We need an unpowered ankle exoskeleton for the gait lab and the clinics we supply. They want to take load off the calf in level walking, with nothing to charge. It should store energy while the shin rolls forward over the foot and give it back at push-off, with at least 25 N m of help at the peak of a normal stride. Size the load path for a pull of 255 N between calf and heel, which is about 0.5 N m per kg for a 77 kg wearer. In swing the foot must feel free: no more than 2 N m holding the toes down.

The ankle needs 12 degrees toes up and 20 down in walking. People will also take stairs and squat in it, at 30 degrees toes up, and that must not break it. It should last a million steps, with sweat. The study protocol allows 503 g a leg. The first one is for a left leg and goes inside an ordinary size 13 running shoe (inside widths 77 mm at the heel, 90 at the waist, 105 at the ball). The ankle axis is 85 mm above the sole and the ankle bones are 77 mm across. The leg cast is close to a cone, 43 mm in radius at the ankle axis and opening 4 degrees a side. Stay under 130 mm across the ankle, and under 450 mm above the sole so the knee is free.

We'll make about 20 a year, each to its wearer's cast, for 1,500 euros or less in parts and shop time. We're an orthotic workshop with a machine shop. We have no laminating, and these numbers won't pay for moulds.

---

## What the ankle asks for

The moment is 0.5 × 77 = 38.5 N m. At 255 N that needs 38.5 / 255 = 151 mm of lever, so the heel pull sits 152 mm behind the ankle axis. The pull runs up to the calf at a slant, so its true arm is shorter: about 142 mm at 5 degrees toes up and 137 mm at 12.

With the upper end held from 3 degrees toes down, the distance from heel to calf grows by 37 mm at 12 degrees toes up and by 78 mm at 30. The first figure sets the spring, the second the overload case.

## Where the energy waits, and what lets go

| Choice | Taken | Alternative at the brief's limits | Why it loses |
|---|---|---|---|
| Storage | spring behind the calf, with a clutch | same spring fixed to the calf: 7.6 mm × 7.9 N/mm = 60 N at neutral | 60 × 0.144 = 8.6 N m in swing; 2 allowed |
| Clutch's place | on the calf, holding a cord: 255 × 0.0125 = 3.2 N m | same ratchet on the ankle axis: 38.5 N m / 8.8 mm = 4,400 N on the pawl | ten times what small bearings hold |
| Frames | nylon shells on 7075 strips | nylon only, as stiff as a 1.5 mm strip: 1.5 × 72 / 1.7 = 64 mm thick | no room beside the ankle |
| Squat | clutch slides down at a set pull | no relief: 78 × 7.9 = 616 N, or 2,070 MPa in the spring's hooks | above the wire's 1,860 MPa |

Carbon shells would be lighter, but need laminating and a mould for each wearer. Your numbers won't pay for moulds, so the shells are printed to the cast.

## The spring and its hooks

The main spring has 27 coils of 2.8 mm wire, 17 mm outside: 79,000 × 2.8⁴ / (8 × 14.2³ × 27) = 7.9 N/mm. Hooks usually break first. Bent at the coil's own radius they would see 4.0 MPa per newton, or 1,030 MPa at 255 N. I cone the ends down to hooks of 5.6 mm radius: 3.36 × 255 = 857 MPa, 46 % of the wire's strength, against the 47 % I allow for a million pulls.

The lower hook sits in an M5 eye bolt, which swivels on a thrust bearing in the lever's tip.

## A clutch timed by its own pulley

From neutral to 20 degrees toes down the pulley must wind in 51 mm of cord. If that takes less than one turn, every ankle angle has one pulley position, and two pins on the pulley can work the pawl without electronics. That needs a radius over 51 / 2π = 8.1 mm. I take 12.5 mm: 234 degrees, with a stop at 256.

One pin presses the pawl onto the 30-tooth ratchet as the toes rise before heel strike; the other lifts it after push-off. A ball plunger on the pawl's tail holds it in or out. A torsion spring winds in slack cord.

At 255 N the pawl carries 3.19 N m / 8.8 mm = 360 N, and its outer bearing 81 % of that, 290 N. The bearing's static rating is 440 N. A 17 mm radius would put 500 N on it at the overload pull.

## Stairs and squats

The clutch hangs by one M5 screw from a slider, which grips a slotted rail in the calf band between two brass washers. Two nested disc springs clamp it with 493 N. At a friction of 0.3, with the cord 11 degrees off the rail, it slips at 2 × 0.3 × 493 / (cos 11° − 0.3 sin 11°) = 320 N. The spring then stretches 41 mm and the slide takes the rest, about 38 of its 40 mm. The pawl's bearing sees about 370 N. A tether would have protected only the spring, and put the wearer's weight on pawl and frames.

With a plain screw, a wearer without a screwdriver would walk on unaided after each slip. So a hand lever is bonded to the screw. Its column passes the outer plate with 0.9 mm to spare, and its arm runs 1 mm above the plate's screws, so it can turn all the way round. Drawing it tight takes 2.5 N m, or 2.5 / 0.040 = 63 N at the arm's end. The slider's stud stops it there, which leaves the slip force as matched.

## Thin hinges beside the ankle bones

Each hinge is two 3 mm leaves on a 6 mm pin, starting 5 mm clear of the bone. A hinge carries about half the pull, so its plain bush sees 130 / (6 × 4) = 5.4 MPa; ball bearings would only add width. No motor or reducer acts here, and the wearer's ankle ends the travel. The hinge screws clamp metal sleeves, strips and leaves together, so no preload rests on nylon.

## Materials and making, at 20 a year

| Pieces | Material | Process | What it asks of the shape |
|---|---|---|---|
| Foot frame, shank frame, shin shell, strap | PA12 | nylon powder printing | 5 mm holes to empty the calf band's cells |
| Foot truss, two strut trusses | 7075-T6, 1.5 mm | laser cut, rolled or bent | plain lands beside the struts' bends |
| Hanger rail; friction washers | 7075-T6; brass C260 | laser cut | flat |
| Hinge leaves, clutch plates, slider, hand lever | 7075-T6 | milled | features cut from one face or two |
| Pulley, pawl shaft, post, sleeves, timing pins | 7075-T6 | turned, some then milled | journals cut in one chucking |
| Pivot pins | stainless 303 | turned | one chucking |
| Ratchet, pawl | stainless 420 | milled soft, hardened | round gullets for a 1.5 mm cutter |
| Main and return springs | spring steel | coiled | |
| Liner, shin pad | foam | cut, formed warm | |

Leaves, pins and bushes are the same on both sides of the leg.

Bought parts are the bushes, four flanged ball bearings, eye bolt, thrust bearing, ball plunger, dowel, disc springs, ratchet buckle, cord, inserts, screws, washers and eye nut.

## The cord

There are no wires or hoses. The one line is a 2 mm aramid cord, knotted through the pulley's flange. It keeps a full dead turn in the groove, so that the knot sees only part of the pull, and is tied to the spring's upper hook.

## Building and looking after it

1. Bond the foot truss and sleeves into the foot frame.
2. Slide the rail with its slider into the calf band and bond it. Bond in the strut trusses, then screw on the assembled hinges.
3. Fit buckle, liner, shin shell and strap. Lower the shank between the foot's ears and screw the hinges in from outside.
4. Build the clutch on its inner plate and close it with the outer plate. Bond the hand lever to its screw, so that the arm hangs down when tight, and hang the clutch on the slider with it.
5. Fit the eye bolt and spring, tie the cord, and set its length on the walking wearer.

One screw takes the clutch off the calf band; the cord is untied from the spring. After a slip, the wearer eases the hand lever by half a turn, pushes the clutch up to its stop and draws the lever tight again.

## Check against the brief

| Target | Verdict |
|---|---|
| 255 N load path | spring hooks and pawl bearing hold by the sums above; frames to be tested (estimate: about 195 MPa in the foot truss, 25 MPa in nylon) |
| 0.5 N m per kg | no need of its own: the brief explains the 255 N by it. At 12 degrees toes up that pull gives 255 × 0.137 = 35 N m, not 38.5, or 35 / 77 = 0.45 N m per kg |
| 25 N m in a stride | to be tested; the frames' give lowers the rate to an estimated 6 N/mm, so 6 × 37 × 0.137 = 30 N m before the calf yields |
| 2 N m in swing | to be tested; the return spring gives 99 N mm / 12.5 mm × 0.144 m = 1.1 N m, and throwing the pawl adds a little. Toes that rise further once the pawl is in also stretch the main spring, at 7.9 × 2.5 × 0.144 = 2.8 N m a degree, so the cord must be set to engage it at the top of the swing |
| 12 up, 20 down | met; the pulley winds 234 of 256 degrees |
| 30 degrees in a squat | to be tested; the strut's corner clears the foot's ear by an estimated 0.4 mm |
| A million steps | hooks within the allowance at 255 N, but with stiff frames 12 degrees toes up pulls 37 × 7.9 = 292 N, or 53 % of the wire's strength: the frames' give must be measured on the first brace before it is walked in, and the spring made softer if the pull tops 255 N. Cord, zinc-coated springs, nylon, bonds and the open steel bearings in sweat to be tested |
| 503 g | missed: about 586 g estimated, the price of nylon and 7075 frames. I see no cheap way to shed 83 g: can the protocol take them, or the budget bought carbon shells, if their maker can show that they save enough? |
| Shoe | to be tried on; the shell is drawn to the shoe's inside widths |
| Leg cast | to be tried on; the shank frame's inner face is the cast's own cone, so the 3 mm liner presses into the leg: if that is too tight, the frame must be drawn larger |
| Under 130 mm at the ankle | met: 115 mm over the screw heads, about 119 mm over the heel arms just behind them |
| Under 450 mm high | met: about 410 mm |
| 1,500 euros | not costed; printed shells, no moulds, shared hinge parts and bought bearings serve it, but printing quotes and shop hours have still to be added up |

Two weak spots remain. The slip force depends on friction, so each slide must be matched to 320 N within 10 %; at 288 N, with stiff frames, a full squat uses all 40 mm and stretches the spring a little further. Each tooth that the pawl has clicked on past 3 degrees toes down asks for another 2.6 mm, so the slot's length must be worked out for the worst start. And the slide does not reset itself: after a deep squat, or stairs taken at 30 degrees toes up, the brace gives no help in walking until the wearer resets it with the hand lever. Whether each wearer can give the lever its 63 N behind the calf, and how many resets the stud's thread and the screw's nylon patch will stand, is to be tested.

The model below still has the nylon shells. I hold back its release until the slot's length is settled and you have answered on the weight.

design.py (build123d, millimetres) builds the pieces and their assembly, and ends with product, the parts list, where each made piece names the folder of its shop programs. Its other words: bodies: what moves as one, the first standing still; joins: how the copies of a body hold; joints: a tree, each at 0 in the pose drawn; after: joints that move first; holds_by: the pair that keeps a setting, or hand, or load; flexible: thin and springy; stops: copies that meet at the end of a range; couples: gears, screws, belts and cables; followers: pushed along until they touch; springs: their two ends; cables: drawn only; order: each copy with the way it comes from, and how far; show: about six seconds of the product at work; stands: false if it is held, hung or bolted down; mounted: what a wall, door or bench holds; slack: loose by nature, but captive; pushed: stays until it is moved on; in_place: wound, tied or threaded where it sits; yearly: how many are made in a year; spec: the ratings, loads, sizes and flows of such a product; turn: leaves its place by turning. Part 1 of 3:

FILE: design.py
"""Unpowered ankle exoskeleton, left leg: a spring behind the calf, held through each stance by a ratchet clutch."""
from math import acos, atan2, cos, degrees, exp, hypot, radians, sin, sqrt, tan

from build123d import *


# ---- Pose. The toes point to -X; the outer side of the leg is -Y.
ANKLE_Z = 85  # ankle axis above the sole
LEAN = 9  # the shank stands this far forward: 5 degrees toes up from the wearer's neutral
NEUTRAL = -5
TOES_UP, TOES_DOWN = 12 + NEUTRAL, 20 - NEUTRAL  # ankle travel from here, in walking
CROUCH = 30 + NEUTRAL  # toes up, on the way down stairs or in a squat
WOUND = 36  # the pulley has wound in three teeth since the pawl was engaged, at neutral
TAKE_UP = 220  # and can wind in this much further, to its stop

# ---- Fits
PRESS = 0.02  # a shaft over its reamed hole
BEARING_SLIP = 0.01  # a journal under its ball bearing's bore: the clutch turns only when it is unloaded
RUN = 0.04  # a journal under its bush
LEAD_IN = 0.3
BOND = 0.2  # the epoxy's line between metal and a sintered face
M4_CLEAR, M5_CLEAR, M25_CLEAR = 4.5, 5.5, 2.9

# ---- Ankle hinge. Y is measured outward from the middle of the ankle.
LEAF_T = 3
LOWER_Y = 43.5  # inner face of the lower leaf: 5 clear of each ankle bone
UPPER_Y = LOWER_Y + LEAF_T + 0.2
BUSH_BORE, BUSH_D, BUSH_FLANGE_D, BUSH_FLANGE_T = 6, 8, 12, 1  # flanged plain bush 6 x 8 x 4
WASHER_D, WASHER_T = 9, 0.8  # ISO 7089 M4
WASHER_Y = UPPER_Y + LEAF_T + BUSH_FLANGE_T + 0.1  # the bush's flange runs on a washer
EAR_Y = WASHER_Y + WASHER_T  # inner face of the foot truss
EAR_T, FOOT_TRUSS_T, TRUSS_T = 1.6, 1.5, 1.5  # the ear's nylon, and the trusses of foot and strut
# Every hinge screw clamps a flanged sleeve, a truss and a leaf or the pivot pin, metal on metal; the flange only keeps the nylon in place
SLEEVE_D, SLEEVE_BORE, SLEEVE_FLANGE_D, SLEEVE_FLANGE_T, SLEEVE_CHAMFER = 7.4, 4.3, 8.8, 0.5, 0.15
SLEEVE_HOLE_D, SPOT_D, SPOT_UNDER = SLEEVE_D + 2 * BOND, SLEEVE_FLANGE_D + 0.6, SLEEVE_FLANGE_T + BOND  # the flange is bedded in epoxy on a spot face
EAR_SLEEVE_L, STRUT_SLEEVE_L = BOND + EAR_T + SLEEVE_FLANGE_T, 3.5
FOOT_SCREW_L = 10
HEAD_Y, STRUT_HEAD_Y = EAR_Y + FOOT_TRUSS_T + EAR_SLEEVE_L, UPPER_Y + LEAF_T + TRUSS_T + STRUT_SLEEVE_L  # seats of the screw heads; the struts' screws end flush with the upper leaf
PRINT_PLAY = 0.4  # between a sintered face and metal that it must not touch
SCREWS_AT = (19, 28)  # from the pivot, along the strut, the lever and the ear
LEAF_DROOP = 12  # the lower leaf's arms are turned down and forward by this angle
LOWER_HUB_R, UPPER_HUB_R = 7.5, 12
ARM_W, TONGUE_W, PAD_W = 9.5, 14, 8
LOWER_PAD_H = EAR_Y - LOWER_Y - LEAF_T
PILOT_D, PILOT_H, PILOT_PLAY = 6, 1.4, 0.04  # two pilots on the upper leaf locate and clock it in reamed holes of the strut's truss
PIVOT_HEAD_D, PIVOT_HEAD_T, PIVOT_HEAD_SEAT_D = 10, 1, 10.5
PIVOT_L = WASHER_Y - LOWER_Y

# ---- Foot frame, about the ankle axis; a sintered PA12 shell on a 7075 truss here
# The shell fits a size 13 trainer: 77 over the heel, 90 at the waist, 105 at the ball. It flares out to the hinges at the shoe's collar
FOOT_ROWS = [  # x, underside over the floor, half width at the sole and at the wall, z at which the wall has flared out to the truss; thickness of sole, wall, flare and rim
    (-170, 2, 50, 56, -73, 1.3, 2, 2, 2), (-145, 0, 49, 54, -75, 1.6, 3.9, 4.7, 4.5), (-120, 1, 46.5, 51, -75, 1.5, 3.4, 4.4, 4.7),
    (-95, 4, 44, 47.5, -72, 1.2, 1.7, 2.8, 3.6), (-70, 5, 40, 44, -65, 1.2, 1.6, 2.6, 3.6), (-45, 4, 37, 41.5, -53.5, 1.2, 1.6, 2.8, 3.8),
    (-20, 2, 34, 39.5, -40, 1.3, 1.6, 3.2, 4.6), (2, 0.3, 33, 38.5, -35, 1.9, 2, 4, 7), (20, 0.3, 32, 38, -32, 2.2, 2.4, 5, 8),
    (34, 1.5, 28, 35, -30, 2.3, 2.6, 5, 8), (45, 6, 21, 28, -30, 1.8, 2, 3.4, 7), (53, 15, 12, 20, -28, 1.6, 1.6, 1.8, 6), (58, 28, 7, 13, -24, 1.4, 1.4, 1.4, 6)]
WAIST_X, WAIST_RUN = -11, 18  # ahead of the hinge the truss turns in, runs straight, and turns out again round the foot's waist
WAIST_IN, WAIST_IN_R, WAIST_OUT, WAIST_OUT_R = 16, 25, 23, 100
EAR_TOP, EAR_REAR = 7.5, 13
FOOT_FRONT_EDGE = [(-15, EAR_TOP), (-24, -4), (-36, -28), (-56, -45), (-85, -54), (-118, -65), (-134, -74), (-148, -79), (-166, -80)]  # x, z
FOOT_REAR_EDGE = [(48, -26.5), (43, -29.5), (40.5, -37), (45, -49), (57, -62)]  # it runs out of the lever's underside in a round
TOE_X, TOE_R = -160, 85  # the sole plate ends under the ball of the foot
FOOT_TRUSS_EDGE = [(-136, -77.5), (-118, -74.5), (-95, -68.5), (-70, -62.5), (-45, -51), (-20, -37), (2, -32), (20, -28), (38, -25.5)]  # its lower edge, which stands on a ledge
FOOT_TRUSS_WINDOW = [(14, -14), (20, -15), 9]  # a slot: its middle, one end and its width
# At the toe and behind the hinge a lip makes the ledge a groove, and the lever's tip clasps the truss from below: there the shape holds it, and keeps the bond from peeling
TOE_LIP = [(-140, -84), (-112, -76), (-121, -62), (-140, -62)]
EAR_LIP = [(4, -36), (53, -29), (42, -18), (10, -23)]
LIP_T, CLASP_X, CLASP_T, CLASP_LEDGE = 2, 124, 2, 4
LEVER = 152  # ankle axis to the eye bolt
LEVER_Z = 2  # the eye bolt's origin, just above the middle of the lever's tip
LEVER_ROOT, LEVER_R, LEVER_TURN, LEVER_TIP_R = 35, 130, 31, 16  # in plan, the truss's inner face: a bow, a straight and the tip
LEVER_ROWS = [  # run along the truss from the root, bottom, top, thickness
    (-27, -22, 5, 1), (0, -27, 6.5, 5), (28, -25, 6, 9), (55, -23, 7, 11.5), (80, -20.5, 9, 13), (100, -17, 9.5, 14), (114, -11.5, 9.5, 16), (124, -9.5, 9.5, 17.5)]
LEVER_WALL, LEVER_HOLLOW, LEVER_LAND = 1.3, (8, 104), 6  # the arms are hollow between these runs, and the truss closes them

# ---- Spring eye, along the bolt from LEVER_Z in the lever's tip
EYE_SEAT, THRUST_SEAT = 6, -3.5
EYE_D, EYE_WIRE, EYE_COLLAR_D, EYE_COLLAR_H = 10.5, 3.5, 8, 1.5  # M5 eye bolt; EYE_D is the ring's mean diameter
EYE_SHANK = 20
EYE_CENTRE = EYE_COLLAR_H + EYE_D / 2 + 0.5
THRUST_D, THRUST_T = 10, 4  # thrust ball bearing F5-10M, 5 x 10 x 4
NUT_SPOT_D = 13

# ---- Main spring: 8 N/mm, stretched by 20 mm
SPRING_WIRE, SPRING_D, SPRING_COILS = 2.8, 17, 27
SPRING_FREE, SPRING_L = 106, 126  # between the crowns of the hooks
HOOK_R, HOOK_SHANK = 2 * SPRING_WIRE, 3
HOOK_TIPS = (5, 6.8)  # the lower tip springs over the eye bolt's ring, and the upper one leaves too little for the cord: a slack spring stays hooked
CORD_D = 2  # four aramid strands of 0.97
CORD_PULL = 255  # newtons: 0.5 N m for each kilogram of a 77 kg wearer
KNOT_L = 34

# ---- Shank, about the ankle axis: X to the rear, Z up the leg. Angles run from the rear towards +Y.
LEG_R, LEG_TAPER = 43, 4  # the cone of the leg cast, which is the frame's inner face
BAND_T = 2.8
STRUT_X, CROWN_HALF = -3, 15  # the struts' crown line, and the half width of the crown
CROWN_ROWS = [(0, 12.3), (30, 9.7), (60, 7.2), (90, 5.6), (130, 4.9), (180, 4.7), (230, 4.7), (280, 4.6), (330, 4.2)]  # z, thickness
BACK_T, BACK_HALF = 8, 90  # the calf band thickens towards the clutch, as a closed box that the cord cannot twist
BAND_WALL, BAND_CELLS_X = 1.2, 14  # its cells begin behind the struts and end at a solid spine under the slider's channel
ESCAPE_D, ESCAPE_ANGLES = 5, (16, 71)  # powder leaves each cell under the liner
STRUT_END, STRUT_FRONT, CUFF_TOP, BAND_BOTTOM = 14, -21, 317, 258
STRUT_CORNER_R, STRUT_TOE_R = 13, 16  # the lower front corner clears the foot frame's ear in a crouch
STRUT_REAR_EDGE = [(17, 30), (17.5, 65), (14, 110), (10.5, 160), (10, 200), (12.5, 227), (22, 246), (36, 255.5), (52, BAND_BOTTOM)]  # x, z
STRUT_POCKETS, STRUT_WALL = [(-19, 24), (15, 24), (15, 75), (13, 100), (-19, 100)], 1.5  # x, z: beside the truss, each strut's thick foot is hollow under the liner
LINER_T, LINER_LIP, LINER_END = 3, 3, 4  # the foam stands proud of the frame's edges
LINER_HOLE_D = 10  # the buckle's screw comes out through it
TRUSS_W, TRUSS_TO = 20, 306
TRUSS_CHORD, TRUSS_WEB, TRUSS_PLAY = 3.2, 2, 0.4
# The truss comes down the leg cone to its knee, and runs on upright, narrowing, to lie on the upper leaf
TRUSS_KNEE = (UPPER_Y + LEAF_T - LEG_R) / tan(radians(LEG_TAPER))
TRUSS_BEND_R, TRUSS_LAND = 6, 7  # a plain land on each side of the bend, for the die
SHELL_SCREWS_Z = (190, 295)
STUD_D, SHELL_SEAT = 8.6, 5.1  # studs round the shin shell's inserts, which also locate the trusses
INSERT_L = 4  # brass heat-set inserts, M4, in holes of d + 1

# ---- Shin shell: screwed over the inner strut, tucked under the outer one
SHELL_T, SHELL_BOSS_T, SHELL_GROW, SHELL_SHIFT = 1.2, 2.6, 1.7, 4
SHELL_BOTTOM, SHELL_TOP = 172, 321
SHELL_FLAP, SHELL_TUCK = 14, -7  # x of its edge on the inner and on the outer side
SHELL_TRAVEL = 10  # the strap draws the tucked edge in by three teeth, or lets it out by as many
SHELL_ROWS = [(160, 0), (195, 0.9), (230, 1.8), (265, 0.7), (300, 0.4), (335, 2)]  # z, height of the crest over the shin bone
CREST_HALF, CREST_T = 34, 1.4  # the crest is hollow, and clears the bone
STRAP_BOSS_H = 6
STRAP_RIB = [(0, 5.5, 5.4), (-0.15, 11, 5.5), (-0.3, 13, 5.2), (-0.45, 12, 4.7), (-0.6, 8, 4.2)]  # place along the strap, half width, height; it leads the strap's pull into the wall

# ---- Ladder strap and ratchet buckle: angle round the leg, z, height over the leg cone
STRAP_FOOT, BUCKLE_AT = (-126, 257, 4.6), (-57, 294, 10.3)
STRAP_W, STRAP_T, STRAP_EYE_T, STRAP_TAIL = 14, 1.6, 2.4, 52
STRAP_PITCH, STRAP_TOOTH = 3, 0.8
BUCKLE_L, BUCKLE_FLOOR, BUCKLE_CHEEK, BUCKLE_H = 28, 4, 1.5, 9
BUCKLE_W = STRAP_W + 0.6 + 2 * BUCKLE_CHEEK
BUCKLE_PINS, BUCKLE_PIN_D, BUCKLE_SCREW_L = [(-11.5, 5), (4, 6)], 2, 10  # pivots of the catch and of the lever
BUCKLE_HUB_R, BUCKLE_TOOTH_R, BUCKLE_TEETH = 3.2, 4.3, (215, 175, 135)  # the lever's teeth lie clear of the strap until it is lifted
CATCH_LIFT, BUCKLE_LIFT = 20, 28  # the catch lets go; the lever's first tooth meets the strap

# ---- Clutch, about the pulley's axis, seen from behind: X to the right, Y up, Z away from the leg
CORD_R = 12.5  # winding radius; the hanger lies on the cord's line
CORD_PER_DEGREE = radians(CORD_R)
HANGER = (-CORD_R, 31.5)
HANGER_X, HANGER_Z = 73.5, 307  # its seat on the calf band
PLATE_T, GAP = 2.5, 17
PAWL_CENTRES, PAWL_BEARING = 22.5, 208  # distance and direction from the pulley
PAWL_AT = (PAWL_CENTRES * cos(radians(PAWL_BEARING)), PAWL_CENTRES * sin(radians(PAWL_BEARING)))
POST_AT = (PAWL_AT[0], PAWL_AT[1] - 12)
STOP_AT, STOP_D, STOP_SEAT_D, STOP_SLIP_D, STOP_L = (-20.3, 1.8), 2.5, 2.48, 2.53, 2 * PLATE_T + GAP  # ISO 2338 dowel
PLATE_SCREWS = [(-8.5, 22.5), (-16.5, 22.5), (-16.5, 14.5)]
SPACER_R, SCREW_LOBE_R, LUG_R, LUG_T = 3, 4.2, 6.5, 6
HANGER_SCREW_L, HANGER_WASHER_T = 35, 1  # ISO 7089 M5 under the hand lever
HAND_LEVER_D, HAND_LEVER_H, HAND_LEVER_L, HAND_LEVER_W, HAND_LEVER_T = 9.5, 22, 40, 6.5, 3  # its column passes the outer plate, and its arm turns clear of the plate's screws
PLATE_SCREW_L, PLATE_TAP_DEPTH, PLATE_DRILL_DEPTH = 8, 6.5, 8.5
BEARING_BORE, BEARING_D, BEARING_W, BEARING_FLANGE_D, BEARING_FLANGE_T = 6.35, 12.7, 3.175, 13.9, 0.58  # open flanged ball bearing FR188, static rating 440 N
BEARING_SEAT_D, BEARING_RACES, BEARING_BALL, BEARING_BALLS, END_PLAY = BEARING_D - 0.01, (8.3, 11), 2, 11, 0.04
JOURNAL_D, SHAFT_D, SEAT_D, SEAT_Z = BEARING_BORE - BEARING_SLIP, 7.5, 7, 15.4  # the pawl is pressed on as far as SEAT_Z
PULLEY_D, PULLEY_Z, PULLEY_W, CENTRE_MARK_D = 37, 3.4, 10.7, 2  # it runs too close to the inner plate for a slack cord to slip between
# The groove's root takes two turns side by side: a dead one, and the working one, which runs out to the heel along the flared flank, clear of the rim.
GROOVE_R, GROOVE_FLARE, RIM_R, DEAD_Z = CORD_D / 2, 32, 0.5, 6.2
GROOVE_Z = DEAD_Z + CORD_D
RECESS_D, RECESS_Z, RECESS_BOSS_D = 21.4, 13.9, 8.4  # room for the return spring
WIND_STOP, WIND_STOP_D, WIND_STOP_Z = (13.6, 163), 4, 4.3  # a boss on the inner plate runs in a track in the pulley's back
TRACK_W, TRACK_Z, TRACK_OVERRUN = 4.2, 4.5, 15
RATCHET_Z, RATCHET_W, RATCHET_D = 15, 3.5, 22
TEETH, GULLET_R, FLANK = 30, 0.8, 35  # round gullets for a 1.5 mm cutter
LOBES, LOBE_R, LOBE_CIRCLE_R, LOBE_PLAY = TEETH // 2, 1.1, 7.95, 0.08
PIN_D, PIN_L, PIN_CHAMFER, PIN_LOBE_R, LAND_R = 2, 5.7, 0.2, 1.9, 11.6
PIN_HOLE_DEPTHS = (5, 3.6)  # through the flange, and blind over the cord
ENGAGE_PIN, RELEASE_PIN, CORD_HOLE = (16.5, 175), (12.8, 294), (15, 142)  # radius, and angle at engagement
CORD_HOLE_D, CORD_MOUTH_D, STOPPER_D = 2.5, 3.5, 4.4  # the cord's end is knotted on the pulley's flange, behind the dead turn
PAWL_T, PAWL_HUB_R, PAWL_TIP_R, PAWL_HOOK = 3, 5, 0.6, 35
PAWL_MEETS, PAWL_LIFT = 178, 18  # where the tip meets the ratchet, and its swing to the stop pin: the engagement pin lands on its back
CAM_R, CAM_TIP_R, CAM_OVER = 7.3, 1, 10  # the tail's round end meets the plunger's ball at 29 degrees, and passes it after CAM_OVER degrees
POST_D, TENON_W, TENON_H, TENON_R, TENON_L, TENON_DEPTH, TENON_PLAY = 7, 5.4, 3.2, 1.3, 1.4, 1.5, 0.05
PLUNGER_Z, PLUNGER_GAP = 16.6, 0.2  # ball plunger M4 x 9, screwed in to this gap from the pawl's tail
BALL_PLUNGER_D = 4  # thread, M
BALL_PLUNGER_L = 9  # body length, without the nose
BALL_PLUNGER_NOSE = 2.5  # ball diameter
BALL_PLUNGER_S = 0.8  # stroke; the nose stands out as far
BALL_PLUNGER_SLOT = 0.6  # screwdriver slot's width; 0 with a hexagon socket
BALL_PLUNGER_HEX = 0  # hexagon socket across flats; 0 with a slot
BALL_PLUNGER_DEEP = 0.7  # depth of the slot or socket
# Torsion spring of 0.3 N mm a degree: 24 to 99 N mm and at most 1090 MPa in a stride; at the release it has three times what the greased pawl asks
RETURN_WIRE, RETURN_R, RETURN_COILS, RETURN_PITCH, RETURN_BEND = 1, 9.2, 10, 1.02, 1.5
RETURN_Z, RETURN_LEGS, RETURN_AT, RETURN_WIND = 3.05, (1.4, 3), 181, 300  # paying out winds it tighter
RETURN_HOLE_D, RETURN_MOUTH_D = 1.5, 2.6
# A quarter turn from its leg, each end coil bears on a segment of an arbor: one on the inner plate, one in the pulley's recess
ARBOR_D, ARBOR_WALL, ARBOR_H, ARBOR_SPAN = 16.2, 1, 2.5, 90

# ---- Overload slide, about the hanger's seat, with the clutch's axes
# The clutch hangs on a slider that grips a rail between two sprung brass washers. It slips down at 320 N of cord pull, which guards spring, pawl, bearings and frames
SLIP_TRAVEL = 40
DISC_D, DISC_BORE, DISC_T, DISC_FREE, DISCS = 14, 7.2, 0.5, 0.9, 2  # disc springs DIN 2093 B 14, nested
DISC_SQUEEZE = 0.25  # the hanger screw draws the lug tight on the slider's stud, whose length sets this
FRICTION_D, FRICTION_T = 14.5, 0.6
SLIDER_STUD_D, SLIDER_FLANGE_T, SLIDER_CORNER_R = 7, 1.4, 3
RAIL_W, RAIL_T, RAIL_SLOT_W = 20, 3, SLIDER_STUD_D + 0.3  # the rail also ties the calf band's outer skin across the channel
RAIL_LEDGE, RIB_W, RIB_GAP = 1.5, 24, 0.5  # the rail stands on a ledge, in two grooves of a rib that lies clear of the clutch's back
DISC_H = DISC_FREE - DISC_SQUEEZE
DISC_Z = -DISC_H - (DISCS - 1) * DISC_T
RAIL_Z = DISC_Z - FRICTION_T - RAIL_T
RAIL_TOP, RAIL_L = CUFF_TOP - HANGER_Z, CUFF_TOP - BAND_BOTTOM - RAIL_LEDGE
SLIDER_L = SLIDER_FLANGE_T + FRICTION_T - RAIL_Z
CHANNEL_W, CHANNEL_DEPTH = FRICTION_D + 2 * PRINT_PLAY, SLIDER_L + RIB_GAP

# The eye bolt points at the place where the cord leaves the pulley's groove.
HANGER_PLANE = Plane((HANGER_X, 0, HANGER_Z), x_dir=(0, 1, 0), z_dir=(1, 0, 0))
CLUTCH_ON_SHANK = HANGER_PLANE.location * Pos(-HANGER[0], -HANGER[1])
CORD_LEAVES = (-CORD_R, 0, GROOVE_Z)
CORD_LINE = (Rot(0, -LEAN, 0) * CLUTCH_ON_SHANK * Pos(CORD_LEAVES)).position - Vector(LEVER, 0, LEVER_Z)
EYE_PLANE = Plane(Pos(LEVER, 0, LEVER_Z) * Rot(0, degrees(atan2(CORD_LINE.X, CORD_LINE.Z)), 0))


def polar(radius, angle):
    return Vector(radius * cos(radians(angle)), radius * sin(radians(angle)))


def on_pulley(radius, angle):
    """A place on the pulley, from its angle at engagement."""
    return polar(radius, angle - WOUND)


def leg_r(z):
    return LEG_R + z * tan(radians(LEG_TAPER))


def on_leg(angle, z, lift=0):
    """The plane that touches the leg cone there, lifted off it: X runs round the leg, Y up it."""
    normal = polar(cos(radians(LEG_TAPER)), angle) - Vector(0, 0, sin(radians(LEG_TAPER)))
    return Plane(polar(leg_r(z), angle) + Vector(0, 0, z) + normal * lift, x_dir=polar(1, angle + 90), z_dir=normal)


def on_strut(side, z, lift=0):
    """The same on a strut's crown line; side is -1 outside the leg and 1 inside."""
    return on_leg(90 * side, z, lift).shift_origin(on_leg(90 * side, z, lift).origin + Vector(STRUT_X, 0, 0))


def hinge_plane(side, y):
    """A plane across the ankle axis that faces outward; its Y is up."""
    return Plane((0, side * y, 0), x_dir=(-side, 0, 0), z_dir=(0, side, 0))


def lobed(lobes):
    """An outline round circles (centre, radius, radius of the hollow that leads to the next), counterclockwise."""
    hollows = []
    for (a, ra, blend), (b, rb, _) in zip(lobes, lobes[1:] + lobes[:1]):
        a, b = Vector(a), Vector(b)
        span = (b - a).length
        along = ((ra + blend) ** 2 - (rb + blend) ** 2 + span**2) / (2 * span)
        way = (b - a) / span
        centre = a + way * along + Vector(way.Y, -way.X) * sqrt((ra + blend) ** 2 - along**2)
        hollows.append((a + (centre - a).normalized() * ra, b + (centre - b).normalized() * rb, centre, blend))
    with BuildSketch() as outline:
        with BuildLine():
            for (start, end, centre, blend), (following, *_) in zip(hollows, hollows[1:] + hollows[:1]):
                hollow = ThreePointArc(start, centre + ((start + end) / 2 - centre).normalized() * blend, end)
                TangentArc(end, following, tangent=hollow % 1)
        make_face()
    return outline.sketch


def wavy(grow):
    """The wavy key of the ratchet ring."""
    return lobed([(polar(LOBE_CIRCLE_R, 360 * k / LOBES), LOBE_R + grow, LOBE_R - grow) for k in range(LOBES)])


def faired(points, closed=False):
    """A spline through points; all sections of one loft share its knots."""
    return Edge.make_spline([Vector(p) for p in points], periodic=closed, parameters=list(range(len(points) + closed)))


def between(rows, count):
    """Rows at even steps on a fair curve through the given ones, each with its rates of change."""
    steps = [max(abs(v - u) for u, v in zip(a, b)) for a, b in zip(rows, rows[1:])]
    rates = [[(v - u) / h for u, v in zip(a, b)] for a, b, h in zip(rows, rows[1:], steps)]
    slopes = [rates[0], *([2 * p * q / (p + q) if p * q > 0 else 0 for p, q in zip(a, b)] for a, b in zip(rates, rates[1:])), rates[-1]]
    out = []
    for i in range(count):
        run, k = i * sum(steps) / (count - 1), 0
        while k < len(steps) - 1 and run > steps[k]:
            run, k = run - steps[k], k + 1
        t, h = run / steps[k], steps[k]
        row = [(1 - t) ** 2 * ((1 + 2 * t) * a + t * h * p) + t * t * ((3 - 2 * t) * b + (t - 1) * h * q) for a, b, p, q in zip(rows[k], rows[k + 1], slopes[k], slopes[k + 1])]
        out.append((row, [p + (q - p) * t for p, q in zip(slopes[k], slopes[k + 1])]))
    return out


def leg_cone(grow=0):
    """The leg cast, or a cone that stands off it."""
    low, high = -10, CUFF_TOP + 30
    return Solid.make_cone(leg_r(low) + grow, leg_r(high) + grow, high - low, Plane((0, 0, low), x_dir=(-1, 0, 0), z_dir=(0, 0, 1)))


def leg_section(z, lift, seam):
    """A section round the leg cone; lift(angle) is its height over the cone."""
    with BuildSketch(Plane.XY.offset(z)) as section:
        with BuildLine():
            add(faired([polar(leg_r(z) + lift(angle % 360), angle) for angle in range(seam, seam + 360, 9)], closed=True))
        make_face()
    return section.sketch


def swell(distance, half):
    """1 on a crown's line, fading to 0 beyond its half width."""
    return exp(-abs(distance / half) ** 3)


# ---------------------------------------------------------------- Foot
LEVER_BOW = radians(LEVER_TURN) * LEVER_R
LEVER_STRAIGHT = (EAR_Y - LEVER_R + (LEVER_R - LEVER_TIP_R) * cos(radians(LEVER_TURN))) / sin(radians(LEVER_TURN))
LEVER_RUN = LEVER_BOW + LEVER_STRAIGHT + radians(90 - LEVER_TURN) * LEVER_TIP_R


def on_lever(run, out=0):
    """A place in plan on the foot truss's inner face, or so far outside it, and the angle by which it has turned in."""
    bow = degrees(min(max(run, 0), LEVER_BOW) / LEVER_R)
    straight = min(run, 0) + min(max(run - LEVER_BOW, 0), LEVER_STRAIGHT)
    turn = bow + degrees(max(run - LEVER_BOW - LEVER_STRAIGHT, 0) / LEVER_TIP_R)
    centre = Vector(LEVER_ROOT, EAR_Y - LEVER_R) + polar(LEVER_R - LEVER_TIP_R, 90 - bow) + polar(straight, -bow)
    return centre + polar(LEVER_TIP_R + out, 90 - turn), turn


WAIST_RUNS = [radians(WAIST_IN) * WAIST_IN_R, WAIST_RUN, radians(WAIST_OUT) * WAIST_OUT_R]


def on_waist(run, out=0):
    """The same ahead of the hinge, with the run measured forward from WAIST_X."""
    first, straight, second = (min(max(run - sum(WAIST_RUNS[:k]), 0), length) for k, length in enumerate(WAIST_RUNS))
    turned_in = degrees(first / WAIST_IN_R)
    turn = turned_in - degrees(second / WAIST_OUT_R)
    centre = Vector(WAIST_X, EAR_Y - WAIST_IN_R) + polar(WAIST_IN_R + WAIST_OUT_R, 90 + turned_in) + polar(straight, 180 + turned_in)
    return centre + polar(WAIST_OUT_R - out, 270 + turn) + polar(run - first - straight - second, 180 + turn), turn


def rim_y(x):
    """The shell's half width over the foot truss."""
    run = 0
    for _ in range(4):
        at, _ = on_waist(run, FOOT_TRUSS_T + BOND + EAR_T)
        run += at.X - x
    return at.Y


def lever_plan(out):
    """All that lies inside the foot truss's inner face, or inside a line so far outside it."""
    root, bow, bowed, straight, tip = (on_lever(run, out)[0] for run in (0, LEVER_BOW / 2, LEVER_BOW, LEVER_BOW + LEVER_STRAIGHT, LEVER_RUN))
    inward, outward = ([on_waist(sum(WAIST_RUNS[:k]) + share * WAIST_RUNS[k], out)[0] for share in (0, 0.5, 1)] for k in (0, 2))
    toe, _ = on_waist(WAIST_X - TOE_X, out)
    with BuildSketch() as plan:
        with BuildLine():
            Line(toe, outward[2])
            ThreePointArc(outward)
            Line(outward[0], inward[2])
            ThreePointArc(inward)
            Line(inward[0], root)
            ThreePointArc(root, bow, bowed)
            Line(bowed, straight)
            mirror(about=Plane.XZ)
            ThreePointArc(straight, tip, (straight.X, -straight.Y))
            Line(toe, (toe.X, -toe.Y))
        make_face()
    return plan.sketch


def foot_section(row, slopes, inside):
    """A section across the foot: the outer face of the shell, or the room inside it. A flat sole, a round corner, an upright wall, and a thick flare up to the truss."""
    x, rise, sole, wall, upright, *thick = row
    z, top, rim = rise - ANKLE_Z, EAR_TOP + 5, rim_y(x)
    heights, flare, lip = [z + share * (upright - z) for share in (0, 0.2, 0.55, 0.8)], wall + 0.2 * (rim - wall), rim
    if inside:
        under, beside = thick[0] * hypot(1, slopes[1]), hypot(1, slopes[3])
        sole, wall, flare, rim = sole - thick[1] * beside, wall - thick[1] * beside, flare - thick[2] * beside, rim - thick[3]
        lip -= min(thick[3], EAR_T + FOOT_TRUSS_T + 2 * BOND + LIP_T)
        heights, upright, top = [h + share * under for h, share in zip(heights, (1, 0.8, 0.5, 0.4))], upright + 0.3 * under, top + 1
    half = [*[(share * sole, heights[0]) for share in (0.3, 0.7, 1)], (wall, heights[1]), (wall, heights[2]), (flare, heights[3]), (rim, upright), *[(lip, upright + step) for step in (5, 12)], (lip, top)]
    poles = [*[(-y, h) for y, h in half[::-1]], *half]
    with BuildSketch(Plane.YZ.offset(x)) as section:
        with BuildLine():
            BSpline(poles, knots=[0, 0, 0, *range(len(poles) - 2), *[len(poles) - 3] * 3], degree=3)
            Line(poles[-1], poles[0])
        make_face()
    return section.sketch


def lever_section(side, run, bottom, top, thick, wall=0):
    """A full oval across an arm of the heel lever, or the room inside it; the truss cuts it to a D."""
    at, turn = on_lever(run, FOOT_TRUSS_T + 0.2 * thick)
    way = polar(1, -turn if side > 0 else turn - 180)
    wide, high = 0.8 * thick - wall, (top - bottom) / 2 - wall
    oval = [(cos(radians(a)), sin(radians(a))) for a in range(180, 540, 30)]
    with BuildSketch(Plane((at.X, side * at.Y, (bottom + top) / 2), x_dir=(-way.Y, way.X, 0), z_dir=way)) as section:
        with BuildLine():
            add(faired([(wide * c * (1 + 0.2 * s * s), high * s * (1 + 0.1 * c * c)) for c, s in oval], closed=True))
        make_face()
    return section.sketch


def lever_stations(count):
    """The arm's rows at even steps, the last one on the middle of the tip."""
    rows = [row for row, _ in between(LEVER_ROWS, count)]
    return [*rows[:-1], (LEVER_RUN, *rows[-1][1:])]


def lever_edges(inset):
    """The lower and the upper edge of an arm's flat side, as x and z."""
    return [[(on_lever(row[0], FOOT_TRUSS_T)[0].X, row[k] + way * inset) for row in LEVER_ROWS[2:-1]] for k, way in ((1, 1), (2, -1))]


def foot_truss_bed(play=0):
    """All that lies over the foot truss's lower edge and behind its toe end, seen from the side."""
    lower = [(x, z + (CLASP_LEDGE if x > CLASP_X else 0.8)) for x, z in lever_edges(0)[0]]
    toe = FOOT_TRUSS_EDGE[0][0] - play
    with BuildSketch(Plane.XZ) as outline:
        with BuildLine():
            edge = Spline(*[(x - play * (x < WAIST_X), z - play) for x, z in (*FOOT_TRUSS_EDGE, *lower)])
            Polyline(edge @ 1, (LEVER, lower[-1][1] + 2 - play), (LEVER, 2 * EAR_TOP), (toe, 2 * EAR_TOP), edge @ 0)
        make_face()
    return outline.sketch


def foot_truss_top():
    """All that lies under its upper edge, which follows the shell's."""
    _, upper = lever_edges(0.8)
    with BuildSketch(Plane.XZ) as outline:
        with BuildLine():
            front = Spline(FOOT_FRONT_EDGE)
            Line(front @ 0, (EAR_REAR, EAR_TOP))
            top = Spline((EAR_REAR, EAR_TOP), (LEVER_ROOT, LEVER_ROWS[1][2] - 0.8), *upper)
            Polyline(top @ 1, (LEVER, upper[-1][1]), (LEVER, -ANKLE_Z), (FOOT_FRONT_EDGE[-1][0], -ANKLE_Z), front @ 1)
        make_face()
        fillet(outline.vertices().filter_by(lambda v: abs(v.X - FOOT_FRONT_EDGE[0][0]) < 0.1), 8)
    return outline.sketch


def lower_screws(side):
    """The lower leaf's four screws in a hinge plane."""
    return [Vector(-side * p.X, p.Y) for arm in (0, -90) for p in (polar(r, arm - LEAF_DROOP) for r in SCREWS_AT)]


def foot_truss_openings():
    """The hinge's screw holes, and a window where the ear bears little."""
    with BuildSketch(Plane.XZ) as openings:
        SlotCenterPoint(*FOOT_TRUSS_WINDOW)
        with Locations((0, 0), *lower_screws(-1)):
            Circle(M4_CLEAR / 2)
    return openings.sketch


def make_foot_truss():
    """One bent strip, from the ball of the foot through both hinges to the lever's tip: it carries the ankle's moment."""
    inner, outer, edges, openings = lever_plan(0), lever_plan(FOOT_TRUSS_T), (foot_truss_bed(), foot_truss_top()), foot_truss_openings()
    with BuildPart() as truss:
        extrude(outer, amount=ANKLE_Z, both=True)
        extrude(inner, amount=ANKLE_Z, both=True, mode=Mode.SUBTRACT)
        for outline in edges:
            extrude(outline, amount=2 * HEAD_Y, both=True, mode=Mode.INTERSECT)
        extrude(openings, amount=2 * HEAD_Y, both=True, mode=Mode.SUBTRACT)
    return truss.part


def make_lever():
    """The heel lever's shell: two hollow arms and a solid tip."""
    arm, hollow = lever_stations(17), [row for row in lever_stations(33) if LEVER_HOLLOW[0] < row[0] < LEVER_HOLLOW[1]][::2]
    arms = [lever_section(1, *row) for row in arm] + [lever_section(-1, *row) for row in arm[-2::-1]]
    rooms = [[lever_section(side, *row, LEVER_WALL) for row in hollow] for side in (-1, 1)]
    face, lands, clasp = (lever_plan(out) for out in (FOOT_TRUSS_T + BOND, FOOT_TRUSS_T + BOND + 1, -BOND - CLASP_T))
    lower, upper = lever_edges(LEVER_LAND + 0.8)
    with BuildPart() as room:
        for sections in rooms:
            loft(sections)
        with BuildPart(mode=Mode.SUBTRACT):  # a land is left along each edge, for the bond
            extrude(lands, amount=ANKLE_Z, both=True)
            with BuildSketch(Plane.XZ):
                Polygon((LEVER_ROOT, lower[0][1] - 2), *lower, *upper[::-1], (LEVER_ROOT, upper[0][1]), align=None)
            extrude(amount=2 * HEAD_Y, both=True, mode=Mode.SUBTRACT)
    with BuildPart() as lever:
        loft(arms)
        with BuildSketch():  # the tip reaches under the truss and up its inner face: the eye bolt pulls it against the truss's edge
            add(face)
            with Locations((CLASP_X, 0)):
                Rectangle(LEVER, LEVER, align=(Align.MIN, Align.CENTER), mode=Mode.SUBTRACT)
            add(clasp)
        extrude(amount=ANKLE_Z, both=True, mode=Mode.SUBTRACT)
        add(room.part, mode=Mode.SUBTRACT)
    return lever.part


def make_foot_frame():
    outer, room = ([foot_section(row, [r / rates[0] for r in rates], inside) for row, rates in between(FOOT_ROWS, 30)] for inside in (False, True))
    lever, face, inner_face, ledge = make_lever(), lever_plan(FOOT_TRUSS_T + BOND), lever_plan(-BOND), foot_truss_bed(BOND)
    spots = {side: screw_pads(lower_screws(side), SPOT_D) for side in (-1, 1)}
    with BuildPart() as lips:
        with BuildSketch(Plane.XZ):
            for lip in (TOE_LIP, EAR_LIP):
                Polygon(*lip, align=None)
            with Locations((CLASP_X - 1, 0)):
                Rectangle(LEVER, ANKLE_Z, align=(Align.MIN, Align.CENTER))
        extrude(amount=2 * HEAD_Y, both=True)
        extrude(inner_face, amount=ANKLE_Z, both=True, mode=Mode.INTERSECT)
    with BuildPart() as bed:
        extrude(face, amount=ANKLE_Z, both=True)
        extrude(ledge, amount=2 * HEAD_Y, both=True, mode=Mode.INTERSECT)
        add(lips.part, mode=Mode.SUBTRACT)
    with BuildPart() as frame:
        loft(outer)
        loft(room, mode=Mode.SUBTRACT)
        with BuildSketch(Plane.XZ) as trim:
            with BuildLine():
                Spline(FOOT_FRONT_EDGE)
                Spline(FOOT_REAR_EDGE)
                Polyline(FOOT_FRONT_EDGE[-1], *[(edge[-1][0], -ANKLE_Z - 5) for edge in (FOOT_FRONT_EDGE, FOOT_REAR_EDGE)], FOOT_REAR_EDGE[-1])
                Polyline(FOOT_REAR_EDGE[0], (FOOT_REAR_EDGE[0][0], -12), (SCREWS_AT[1] + 4, 4.5), (EAR_REAR, EAR_TOP), FOOT_FRONT_EDGE[0])
            make_face()
            fillet(trim.vertices().filter_by(lambda v: v.Y > 0), 8)
        extrude(amount=2 * HEAD_Y, both=True, mode=Mode.INTERSECT)
        with BuildSketch():  # the rounded end under the ball of the foot
            with Locations((TOE_X + TOE_R, 0)):
                Circle(TOE_R)
                Rectangle(2 * LEVER, 2 * TOE_R + 10, align=(Align.MIN, Align.CENTER))
        extrude(amount=2 * ANKLE_Z, both=True, mode=Mode.INTERSECT)
        add(lever)
        add(bed.part, mode=Mode.SUBTRACT)  # the truss is lowered into it
        for side in (-1, 1):
            seat = hinge_plane(side, HEAD_Y - SPOT_UNDER)
            extrude(seat * spots[side], amount=6, mode=Mode.SUBTRACT)
            with Locations(seat):
                Cylinder(SPOT_D / 2, 6, align=(Align.CENTER, Align.CENTER, Align.MIN), mode=Mode.SUBTRACT)
                with Locations((0, 0), *lower_screws(side)):
                    Hole(SLEEVE_HOLE_D / 2, EAR_SLEEVE_L)
        with Locations(EYE_PLANE):
            Cylinder(M5_CLEAR / 2, 40, mode=Mode.SUBTRACT)
            with Locations((0, 0, EYE_SEAT)):
                Cylinder(EYE_COLLAR_D / 2 + 1.5, 8, align=(Align.CENTER, Align.CENTER, Align.MIN), mode=Mode.SUBTRACT)
            with Locations((0, 0, THRUST_SEAT)):
                Cylinder(THRUST_D / 2 + 0.2, 20, align=(Align.CENTER, Align.CENTER, Align.MAX), mode=Mode.SUBTRACT)
            with Locations((0, 0, THRUST_SEAT - THRUST_T)):
                Cylinder(NUT_SPOT_D / 2, 20, align=(Align.CENTER, Align.CENTER, Align.MAX), mode=Mode.SUBTRACT)
    return frame.part


# ---------------------------------------------------------------- Shank
def strut_lift(z, crown):
    def lift(angle):
        back = radians(min(angle, 360 - angle)) * leg_r(z)
        strut = back - radians(90) * leg_r(z) + STRUT_X
        band = BAND_T + (BACK_T - BAND_T) * swell(back, BACK_HALF) * swell(z - CUFF_TOP, BAND_BOTTOM / 2)
        return band + (crown - band) * swell(strut, CROWN_HALF)

    return lift


def upper_leaf_outline(grow=0):
    with BuildSketch() as outline:
        Circle(UPPER_HUB_R + grow)
        SlotCenterPoint((0, SCREWS_AT[1] / 2), (0, SCREWS_AT[1] - 1), TONGUE_W + 2 * grow)
        fillet(outline.vertices().filter_by(lambda v: 0 < v.Y < UPPER_HUB_R), 6)
    return outline.sketch


TRUSS_PLANE = hinge_plane(-1, UPPER_Y + LEAF_T)  # the outer truss's inner face, under its knee
OVER_KNEE = Pos(0, TRUSS_KNEE) * Rot(LEG_TAPER, 0, 0) * Pos(0, -TRUSS_KNEE)


def along_truss(z):
    return TRUSS_KNEE + (z - TRUSS_KNEE) / cos(radians(LEG_TAPER))


def truss_edges(run):
    """The truss's front and rear edge; its foot lies evenly about the screws."""
    front, rear = STRUT_X - TRUSS_W / 2, STRUT_X + TRUSS_W / 2
    share = min((run - STRUT_END) / (TRUSS_KNEE - TRUSS_LAND - STRUT_END), 1)
    return share * front - (1 - share) * rear, rear


def truss_outline():
    """The truss laid flat: X to the rear, Y up from the ankle axis."""
    top, waist = along_truss(TRUSS_TO), TRUSS_KNEE - TRUSS_LAND
    (heel, rear), (front, _) = truss_edges(STRUT_END), truss_edges(top)
    with BuildSketch() as outline:
        Polygon((heel, STRUT_END), (rear, STRUT_END), (rear, top), (front, top), (front, waist), align=None)
        fillet(outline.vertices().filter_by(lambda v: abs(v.Y - waist) > 1), 3)
    return outline.sketch


def truss_part(flat, start, end):
    """So much of a flat outline as lies between two runs."""
    with BuildSketch() as part:
        add(flat)
        with Locations((0, start)):
            Rectangle(3 * TRUSS_W, end - start, align=(Align.CENTER, Align.MIN), mode=Mode.INTERSECT)
    return part.sketch


def make_truss_beds():
    """The room for both trusses and their epoxy, open towards the leg."""
    with BuildSketch() as room:
        add(truss_outline())
        offset(amount=TRUSS_PLAY)
        with Locations(*[(STRUT_X, along_truss(z)) for z in SHELL_SCREWS_Z]):
            Circle(STUD_D / 2, mode=Mode.SUBTRACT)
    lower, upper = truss_part(room.sketch, 0, TRUSS_KNEE + 1), truss_part(room.sketch, TRUSS_KNEE - 1, 2 * TRUSS_TO)
    with BuildPart() as beds:
        for place, outline in ((TRUSS_PLANE.location, lower), (TRUSS_PLANE.location * OVER_KNEE, upper)):
            extrude(place * Pos(0, 0, TRUSS_T + BOND) * outline, amount=-9)
        mirror(about=Plane.XZ)
    return beds.part


def strap_plane(share):
    """The strap's underside, from its screw (0) to the buckle (1): X runs along it."""
    def point(f):
        return on_leg(*(a + (b - a) * f for a, b in zip(STRAP_FOOT, BUCKLE_AT)))

    here = point(share)
    way = point(share + 0.01).origin - point(share - 0.01).origin
    return Plane(here.origin, x_dir=way - here.z_dir * way.dot(here.z_dir), z_dir=here.z_dir)


BUCKLE_PLANE = strap_plane(1)
BUCKLE_SEAT = BUCKLE_PLANE.offset(-BUCKLE_FLOOR)
BUCKLE_SCREW = Plane(BUCKLE_PLANE.offset(-BUCKLE_AT[2] + 0.2).origin, z_dir=-BUCKLE_PLANE.z_dir)


BAND_CELL_H = (CUFF_TOP - BAND_BOTTOM - 3 * BAND_WALL) / 2
BAND_CELLS_Z = [BAND_BOTTOM + BAND_WALL + BAND_CELL_H / 2 + k * (BAND_CELL_H + BAND_WALL) for k in (0, 1)]


def make_slide_channel(wall=0):
    """The room for the slider, the rail and its epoxy, open at the cuff's top; or that room with a wall round it."""
    with BuildPart() as channel:
        with Locations(HANGER_PLANE.location * Pos(0, RAIL_TOP - RAIL_L - BOND - wall, -wall)):
            for floor, width, depth in ((-CHANNEL_DEPTH, CHANNEL_W, CHANNEL_DEPTH), (RAIL_Z - BOND, RAIL_W + 2 * BOND, RAIL_T + 2 * BOND)):
                with Locations((0, 0, floor)):
                    Box(width + 2 * wall, 2 * RAIL_L, depth + 2 * wall, align=(Align.CENTER, Align.MIN, Align.MIN))
    return channel.part


def make_band_cells():
    """The room inside the calf band: two cells on each side of its spine."""
    sections = [leg_section(z, lambda angle: strut_lift(z, crown)(angle) - BAND_WALL, 180) for (z, crown), _ in between(CROWN_ROWS, 12)[-5:]]
    channel = make_slide_channel(BAND_WALL)
    with BuildPart() as cells:
        loft(sections)
        with BuildSketch(Plane.XZ):
            with Locations(*[(BAND_CELLS_X, z) for z in BAND_CELLS_Z]):
                RectangleRounded(90, BAND_CELL_H, 2, align=(Align.MIN, Align.CENTER))
        extrude(amount=90, both=True, mode=Mode.INTERSECT)
        add(leg_cone(BAND_WALL), mode=Mode.SUBTRACT)
        Box(200, CHANNEL_W + 2 * BAND_WALL, 3 * CUFF_TOP, mode=Mode.SUBTRACT)
        add(channel, mode=Mode.SUBTRACT)
        with Locations(BUCKLE_SCREW):
            Cylinder(STRAP_W / 2, 30, mode=Mode.SUBTRACT)
    return cells.part


def make_strut_pockets():
    """A pocket on each side of each truss's foot, open towards the leg."""
    sections = [leg_section(z, lambda angle: strut_lift(z, crown)(angle) - STRUT_WALL, 180) for (z, crown), _ in between(CROWN_ROWS, 12)[:6]]
    truss = offset(truss_outline(), TRUSS_PLAY + STRUT_WALL)
    with BuildPart() as pockets:
        loft(sections)
        with BuildSketch(Plane.XZ) as outline:
            Polygon(*STRUT_POCKETS, align=None)
            add(truss, mode=Mode.SUBTRACT)
            rows = outline.vertices().group_by(Axis.Y)
            fillet(rows[0] + rows[-1], STRUT_WALL)
        extrude(amount=90, both=True, mode=Mode.INTERSECT)
    return pockets.part

def make_shank_frame():
    sections = [leg_section(z, strut_lift(z, crown), 180) for (z, crown), _ in between(CROWN_ROWS, 12)]
    pocket, spot, beds, cells = upper_leaf_outline(PRINT_PLAY), screw_pads([(0, STRUT_END), UPPER_HOLES[-1]], SPOT_D), make_truss_beds(), make_band_cells()
    channel, hollows = make_slide_channel(), make_strut_pockets()
    with BuildPart() as frame:
        loft(sections)
        with BuildSketch(Plane.XZ) as trim:
            with BuildLine():
                rear = Spline(STRUT_REAR_EDGE, tangents=[(0, 1), (1, 0)])
                Polyline(rear @ 1, (90, BAND_BOTTOM), (90, CUFF_TOP), (STRUT_FRONT, CUFF_TOP), (STRUT_FRONT, STRUT_END), (STRUT_REAR_EDGE[0][0], STRUT_END), rear @ 0)
            make_face()
            fillet(trim.vertices().filter_by(lambda v: (v.Y == STRUT_END) != (v.X == STRUT_FRONT)), STRUT_CORNER_R)
            fillet(trim.vertices().sort_by_distance((STRUT_FRONT, STRUT_END))[0], STRUT_TOE_R)
        extrude(amount=90, both=True, mode=Mode.INTERSECT)
        with BuildSketch(HANGER_PLANE.offset(-RIB_GAP)):
            with Locations((0, RAIL_TOP)):
                RectangleRounded(RIB_W, CUFF_TOP - BAND_BOTTOM, 1.5, align=(Align.CENTER, Align.MAX))
        extrude(amount=-BACK_T)
        with BuildSketch(BUCKLE_SEAT):
            RectangleRounded(BUCKLE_L - 6, STRAP_W + 2, 3)
        extrude(amount=-BUCKLE_AT[2] + BUCKLE_FLOOR + 1)
        with BuildSketch(BUCKLE_SEAT):  # a shallow bed keeps the buckle from turning
            Rectangle(BUCKLE_L + 2 * PRINT_PLAY, BUCKLE_W + 2 * PRINT_PLAY)
        extrude(amount=BUCKLE_FLOOR, mode=Mode.SUBTRACT)
        with Locations(*[on_strut(1, z, SHELL_SEAT) for z in SHELL_SCREWS_Z]):
            Cylinder(5.5, 2.5, align=(Align.CENTER, Align.CENTER, Align.MAX))
        add(beds, mode=Mode.SUBTRACT)
        for side in (-1, 1):
            extrude(hinge_plane(side, UPPER_Y + LEAF_T + PRINT_PLAY) * pocket, amount=-12, mode=Mode.SUBTRACT)
            seat = hinge_plane(side, STRUT_HEAD_Y - SPOT_UNDER)
            extrude(seat * spot, amount=4, mode=Mode.SUBTRACT)
            with Locations(seat):
                with Locations(*UPPER_HOLES):
                    Hole(SLEEVE_HOLE_D / 2, STRUT_SLEEVE_L)
        add(leg_cone(), mode=Mode.SUBTRACT)
        with Locations(*[on_leg(side * angle, z) for side in (-1, 1) for angle in ESCAPE_ANGLES for z in BAND_CELLS_Z]):
            Cylinder(ESCAPE_D / 2, 2 * BAND_WALL + 1, mode=Mode.SUBTRACT)
        add(cells, mode=Mode.SUBTRACT)
        add(channel, mode=Mode.SUBTRACT)
        add(hollows, mode=Mode.SUBTRACT)
        with Locations(*[on_strut(1, z, SHELL_SEAT) for z in SHELL_SCREWS_Z]):
            Hole(2.5, 8)
        with Locations(BUCKLE_SCREW):
            CounterSinkHole(M4_CLEAR / 2, 4.5, BUCKLE_SCREW_L, 90)
    return frame.part


def foam_on_cone(grow, outer, inner, turn=0):
    """Foam that lies against a cone, within its outlines on the outer and on the inner side of the leg."""
    with BuildPart() as within:
        extrude(outer, amount=100, dir=(0, -1, 0))
        extrude(inner, amount=100, dir=(0, 1, 0))
    cone = leg_cone(grow).rotate(Axis.Z, turn).faces().filter_by(GeomType.CONE)[0]
    with BuildPart() as foam:
        thicken((cone & within.part).faces(), amount=-LINER_T)
    return foam.part


def liner_outline(tuck):
    """Beside the shin shell, its front edge lies at x = tuck."""
    edge = Edge.make_spline([Vector(p) for p in STRUT_REAR_EDGE], [Vector(0, 1), Vector(1, 0)])
    rear = [edge @ (k / 16) + (edge % (k / 16)).rotate(Axis.Z, -90) * LINER_LIP for k in range(17)]
    front = STRUT_FRONT - 1
    with BuildSketch(Plane.XZ) as outline:
        with BuildLine():
            Spline(rear, tangents=[(0, 1), (1, 0)])
            Polyline(rear[-1], (90, rear[-1].Y), (90, CUFF_TOP + 1), (tuck, CUFF_TOP + 1), (tuck, SHELL_BOTTOM - 4), (front, SHELL_BOTTOM - 12),
                     (front, LINER_END), (rear[0].X, LINER_END), rear[0])
        make_face()
        with Locations((0, -4)):
            Circle(STRUT_END + 3, mode=Mode.SUBTRACT)  # clear of the ankle bone
    return outline.sketch


def make_cuff_liner():
    foam = foam_on_cone(0, liner_outline(SHELL_TUCK + SHELL_TRAVEL), liner_outline(STRUT_FRONT + 8))
    with BuildPart() as liner:
        add(foam)
        with Locations(BUCKLE_SCREW):
            Cylinder(LINER_HOLE_D / 2, 4 * LINER_T, mode=Mode.SUBTRACT)
    return liner.part


def shin_pad_outline(edge):
    with BuildSketch(Plane.XZ) as outline:
        with Locations((edge, SHELL_BOTTOM - 2)):
            RectangleRounded(100, SHELL_TOP - SHELL_BOTTOM + 3, 12, align=(Align.MAX, Align.MIN))
    return outline.sketch


def make_shin_pad():
    return foam_on_cone(SHELL_GROW, shin_pad_outline(SHELL_TUCK - 1), shin_pad_outline(STRUT_FRONT - 3), 180)


def make_shin_shell():
    """Built about the leg's axis; its own cone lies SHELL_SHIFT to the inner side."""
    def lift(z, crest, wall):
        return lambda angle: SHELL_GROW + SHELL_T - wall + crest * swell(radians(angle - 180) * leg_r(z), CREST_HALF)

    sections, relief = ([Pos(0, SHELL_SHIFT) * leg_section(z, lift(z, crest, wall), 0) for z, crest in SHELL_ROWS] for wall in (0, CREST_T))
    with BuildPart() as shell:
        for share, half, high in STRAP_RIB:
            at = strap_plane(share).offset(-STRAP_BOSS_H)
            with BuildSketch(Plane(at.origin, x_dir=at.y_dir, z_dir=at.x_dir)):
                Ellipse(half, high)
        loft()
        loft(sections)
        with Locations(strap_plane(0)):
            Cone(6.5, 5, STRAP_BOSS_H, align=(Align.CENTER, Align.CENTER, Align.MAX))
        add(Pos(0, SHELL_SHIFT) * leg_cone(SHELL_GROW).rotate(Axis.Z, 180), mode=Mode.SUBTRACT)
        loft(relief, mode=Mode.SUBTRACT)
        with BuildSketch(Plane.XZ):
            with Locations((SHELL_FLAP, SHELL_BOTTOM)):
                RectangleRounded(120, SHELL_TOP - SHELL_BOTTOM, 16, align=(Align.MAX, Align.MIN))
        inner_half = extrude(amount=-90, mode=Mode.PRIVATE)
        with BuildSketch(Plane.XZ):
            with Locations((SHELL_TUCK, SHELL_BOTTOM)):
                RectangleRounded(120, SHELL_TOP - SHELL_BOTTOM, 14, align=(Align.MAX, Align.MIN))
        add(inner_half + extrude(amount=90, mode=Mode.PRIVATE), mode=Mode.INTERSECT)
        with Locations(*[on_strut(1, z, SHELL_SEAT) for z in SHELL_SCREWS_Z]):
            Cylinder(6, SHELL_BOSS_T, align=(Align.CENTER, Align.CENTER, Align.MIN))
            Cylinder(M4_CLEAR / 2, 8, mode=Mode.SUBTRACT)
        with Locations(strap_plane(0)):
            Hole(2.5, 8)
    return shell.part


def strap_stations():
    """The strap's underside at each tooth, from its screw to the end of its tail."""
    length = sum((strap_plane((k + 1) / 20).origin - strap_plane(k / 20).origin).length for k in range(20))
    stations = []
    for k in range(-int(length / STRAP_PITCH), int(STRAP_TAIL / STRAP_PITCH) + 1):
        run = k * STRAP_PITCH
        curved, straight = strap_plane(1 + min(run, 0) / length), BUCKLE_PLANE.shift_origin(BUCKLE_PLANE.origin + BUCKLE_PLANE.x_dir * run)
        f = min(max((run + 2.5 * BUCKLE_L / 2) / (1.5 * BUCKLE_L / 2), 0), 1)  # it straightens before the buckle
        f = f * f * (3 - 2 * f)
        normal, way = curved.z_dir * (1 - f) + straight.z_dir * f, curved.x_dir * (1 - f) + straight.x_dir * f
        stations.append(Plane(curved.origin * (1 - f) + straight.origin * f, x_dir=way, z_dir=way.cross(normal).cross(way)))
    return stations


def make_ladder_strap():
    stations = strap_stations()
    with BuildPart() as strap:
        for at in stations[1:-1:2] + stations[-1:]:
            with BuildSketch(Plane(at.origin, x_dir=at.y_dir, z_dir=at.x_dir)):
                Rectangle(STRAP_W, STRAP_T, align=(Align.CENTER, Align.MIN))
        loft()
        with BuildPart(mode=Mode.PRIVATE) as tooth:
            with BuildSketch(Plane.XZ):
                Polygon((-0.8, STRAP_T - 0.4), (1.4, STRAP_T - 0.4), (-0.4, STRAP_T + STRAP_TOOTH), (-0.8, STRAP_T + STRAP_TOOTH), align=None)
            extrude(amount=STRAP_W / 2 - 1, both=True)
        with Locations(*stations[7:-2]):
            add(tooth.part)
        with Locations(strap_plane(0)):
            Cylinder(STRAP_W / 2 + 0.5, STRAP_EYE_T, align=(Align.CENTER, Align.CENTER, Align.MIN))
            Cylinder(STRAP_W / 2 - 1, 2, align=(Align.CENTER, Align.CENTER, Align.MAX), mode=Mode.SUBTRACT)
            Cylinder(M4_CLEAR / 2, 8, mode=Mode.SUBTRACT)
    return strap.part


def truss_flat():
    """The lattice: triangles between two chords, with lands at the screws, the knee and each stud."""
    outline, studs = truss_outline(), [along_truss(z) for z in SHELL_SCREWS_Z]
    panels = [(SCREWS_AT[1] + TRUSS_LAND - TRUSS_WEB, TRUSS_KNEE - TRUSS_LAND + TRUSS_WEB, 4), (TRUSS_KNEE + TRUSS_LAND - TRUSS_WEB, studs[0] - STUD_D, 5), (studs[0] + STUD_D, studs[1] - STUD_D, 6)]
    with BuildSketch() as windows:
        for start, end, bays in panels:
            step = (end - start) / bays
            for k in range(bays - 1):
                way, y = (-1) ** k, start + (k + 1) * step
                foot, head = [(truss_edges(run)[k % 2] + way * TRUSS_CHORD, run) for run in (y - step + TRUSS_WEB, y + step - TRUSS_WEB)]
                Polygon(*[foot, (truss_edges(y)[1 - k % 2] - way * (TRUSS_CHORD + TRUSS_WEB), y), head][::way], align=None)
        fillet(windows.vertices(), 1)
    with BuildSketch() as flat:
        add(outline)
        add(windows.sketch, mode=Mode.SUBTRACT)
        with Locations(*[(STRUT_X, y) for y in studs]):
            Circle(STUD_D / 2 + TRUSS_PLAY, mode=Mode.SUBTRACT)
    return flat.sketch


def make_strut_truss():
    """The outer strut's truss, with one brake bend."""
    flat, setback = truss_flat(), (TRUSS_BEND_R + TRUSS_T) * tan(radians(LEG_TAPER / 2))
    lower, upper = truss_part(flat, 0, TRUSS_KNEE - setback), truss_part(flat, TRUSS_KNEE + setback, 2 * TRUSS_TO)
    with BuildPart() as truss:
        extrude(lower, amount=TRUSS_T)
        revolve(truss.faces().sort_by(Axis.Y)[-1], Axis((0, TRUSS_KNEE - setback, TRUSS_T + TRUSS_BEND_R), (1, 0, 0)), LEG_TAPER)
        extrude(OVER_KNEE * upper, amount=TRUSS_T)
        with Locations(*[(*at, TRUSS_T) for at in UPPER_HOLES]):
            Hole(PILOT_D / 2, TRUSS_T)
    return truss.part


def make_inner_strut_truss():
    """The same blank, bent the other way."""
    outer = make_strut_truss()
    with BuildPart() as truss:
        mirror(outer, about=Plane.YZ)
    return truss.part


# ---------------------------------------------------------------- Ankle hinge
LOWER_HOLES = [polar(r, arm) for arm in (-45, 45) for r in SCREWS_AT]
UPPER_HOLES = [(0, r) for r in SCREWS_AT]


def lower_leaf_outline():
    with BuildSketch() as outline:
        for end in LOWER_HOLES[1::2]:
            SlotCenterPoint(end / 2, end, ARM_W)
        fillet(outline.vertices().filter_by(lambda v: 0 < v.X < ARM_W and abs(v.Y) < 1), 6)
        Circle(LOWER_HUB_R)
        fillet(outline.vertices().filter_by(lambda v: hypot(v.X, v.Y) < LOWER_HUB_R + 1 and abs(v.Y) > 1), 6)
    return outline.sketch


def screw_pads(holes, width):
    """A pad or a spot face under each pair of screws."""
    with BuildSketch() as pads:
        for near, far in zip(holes[::2], holes[1::2]):
            SlotCenterPoint((Vector(near) + Vector(far)) / 2, far, width)
    return pads.sketch


def make_lower_leaf():
    outline, pads = lower_leaf_outline(), screw_pads(LOWER_HOLES, PAD_W)
    with BuildPart() as leaf:
        extrude(outline, amount=LEAF_T)
        extrude(pads, amount=LEAF_T + LOWER_PAD_H)
        with Locations(*LOWER_HOLES):
            Hole(2)  # M4
        with Locations(Plane.YX):
            CounterBoreHole(BUSH_BORE / 2, PIVOT_HEAD_SEAT_D / 2, PIVOT_HEAD_T)
        chamfer(leaf.edges().filter_by(GeomType.CIRCLE).filter_by(lambda e: abs(e.radius - BUSH_BORE / 2) < 0.01).sort_by(Axis.Z)[0], LEAD_IN)
    return leaf.part


def make_upper_leaf():
    outline = upper_leaf_outline()
    with BuildPart() as leaf:
        extrude(outline, amount=LEAF_T)
        with Locations(*[(*at, LEAF_T) for at in UPPER_HOLES]):
            Cylinder((PILOT_D - PILOT_PLAY) / 2, PILOT_H, align=(Align.CENTER, Align.CENTER, Align.MIN))
        chamfer(leaf.edges().group_by(Axis.Z)[-1], LEAD_IN)
        with Locations(*UPPER_HOLES):
            Hole(2)  # M4
        with Locations((0, 0, LEAF_T)):
            CounterSinkHole(BUSH_D / 2, BUSH_D / 2 + LEAD_IN, LEAF_T, 90)
    return leaf.part


def make_pivot_pin():
    head, seat, journal = PIVOT_HEAD_D / 2, (BUSH_BORE + PRESS) / 2, (BUSH_BORE - RUN) / 2
    with BuildPart() as pin:
        with BuildSketch(Plane.XZ):
            Polygon((0, 0), (head, 0), (head, PIVOT_HEAD_T), (seat, PIVOT_HEAD_T), (seat, LEAF_T), (journal, LEAF_T + 0.1),
                    (journal, PIVOT_L - LEAD_IN), (journal - LEAD_IN, PIVOT_L), (0, PIVOT_L), align=None)
        revolve(axis=Axis.Z)
        Hole(2)  # M4
    return pin.part
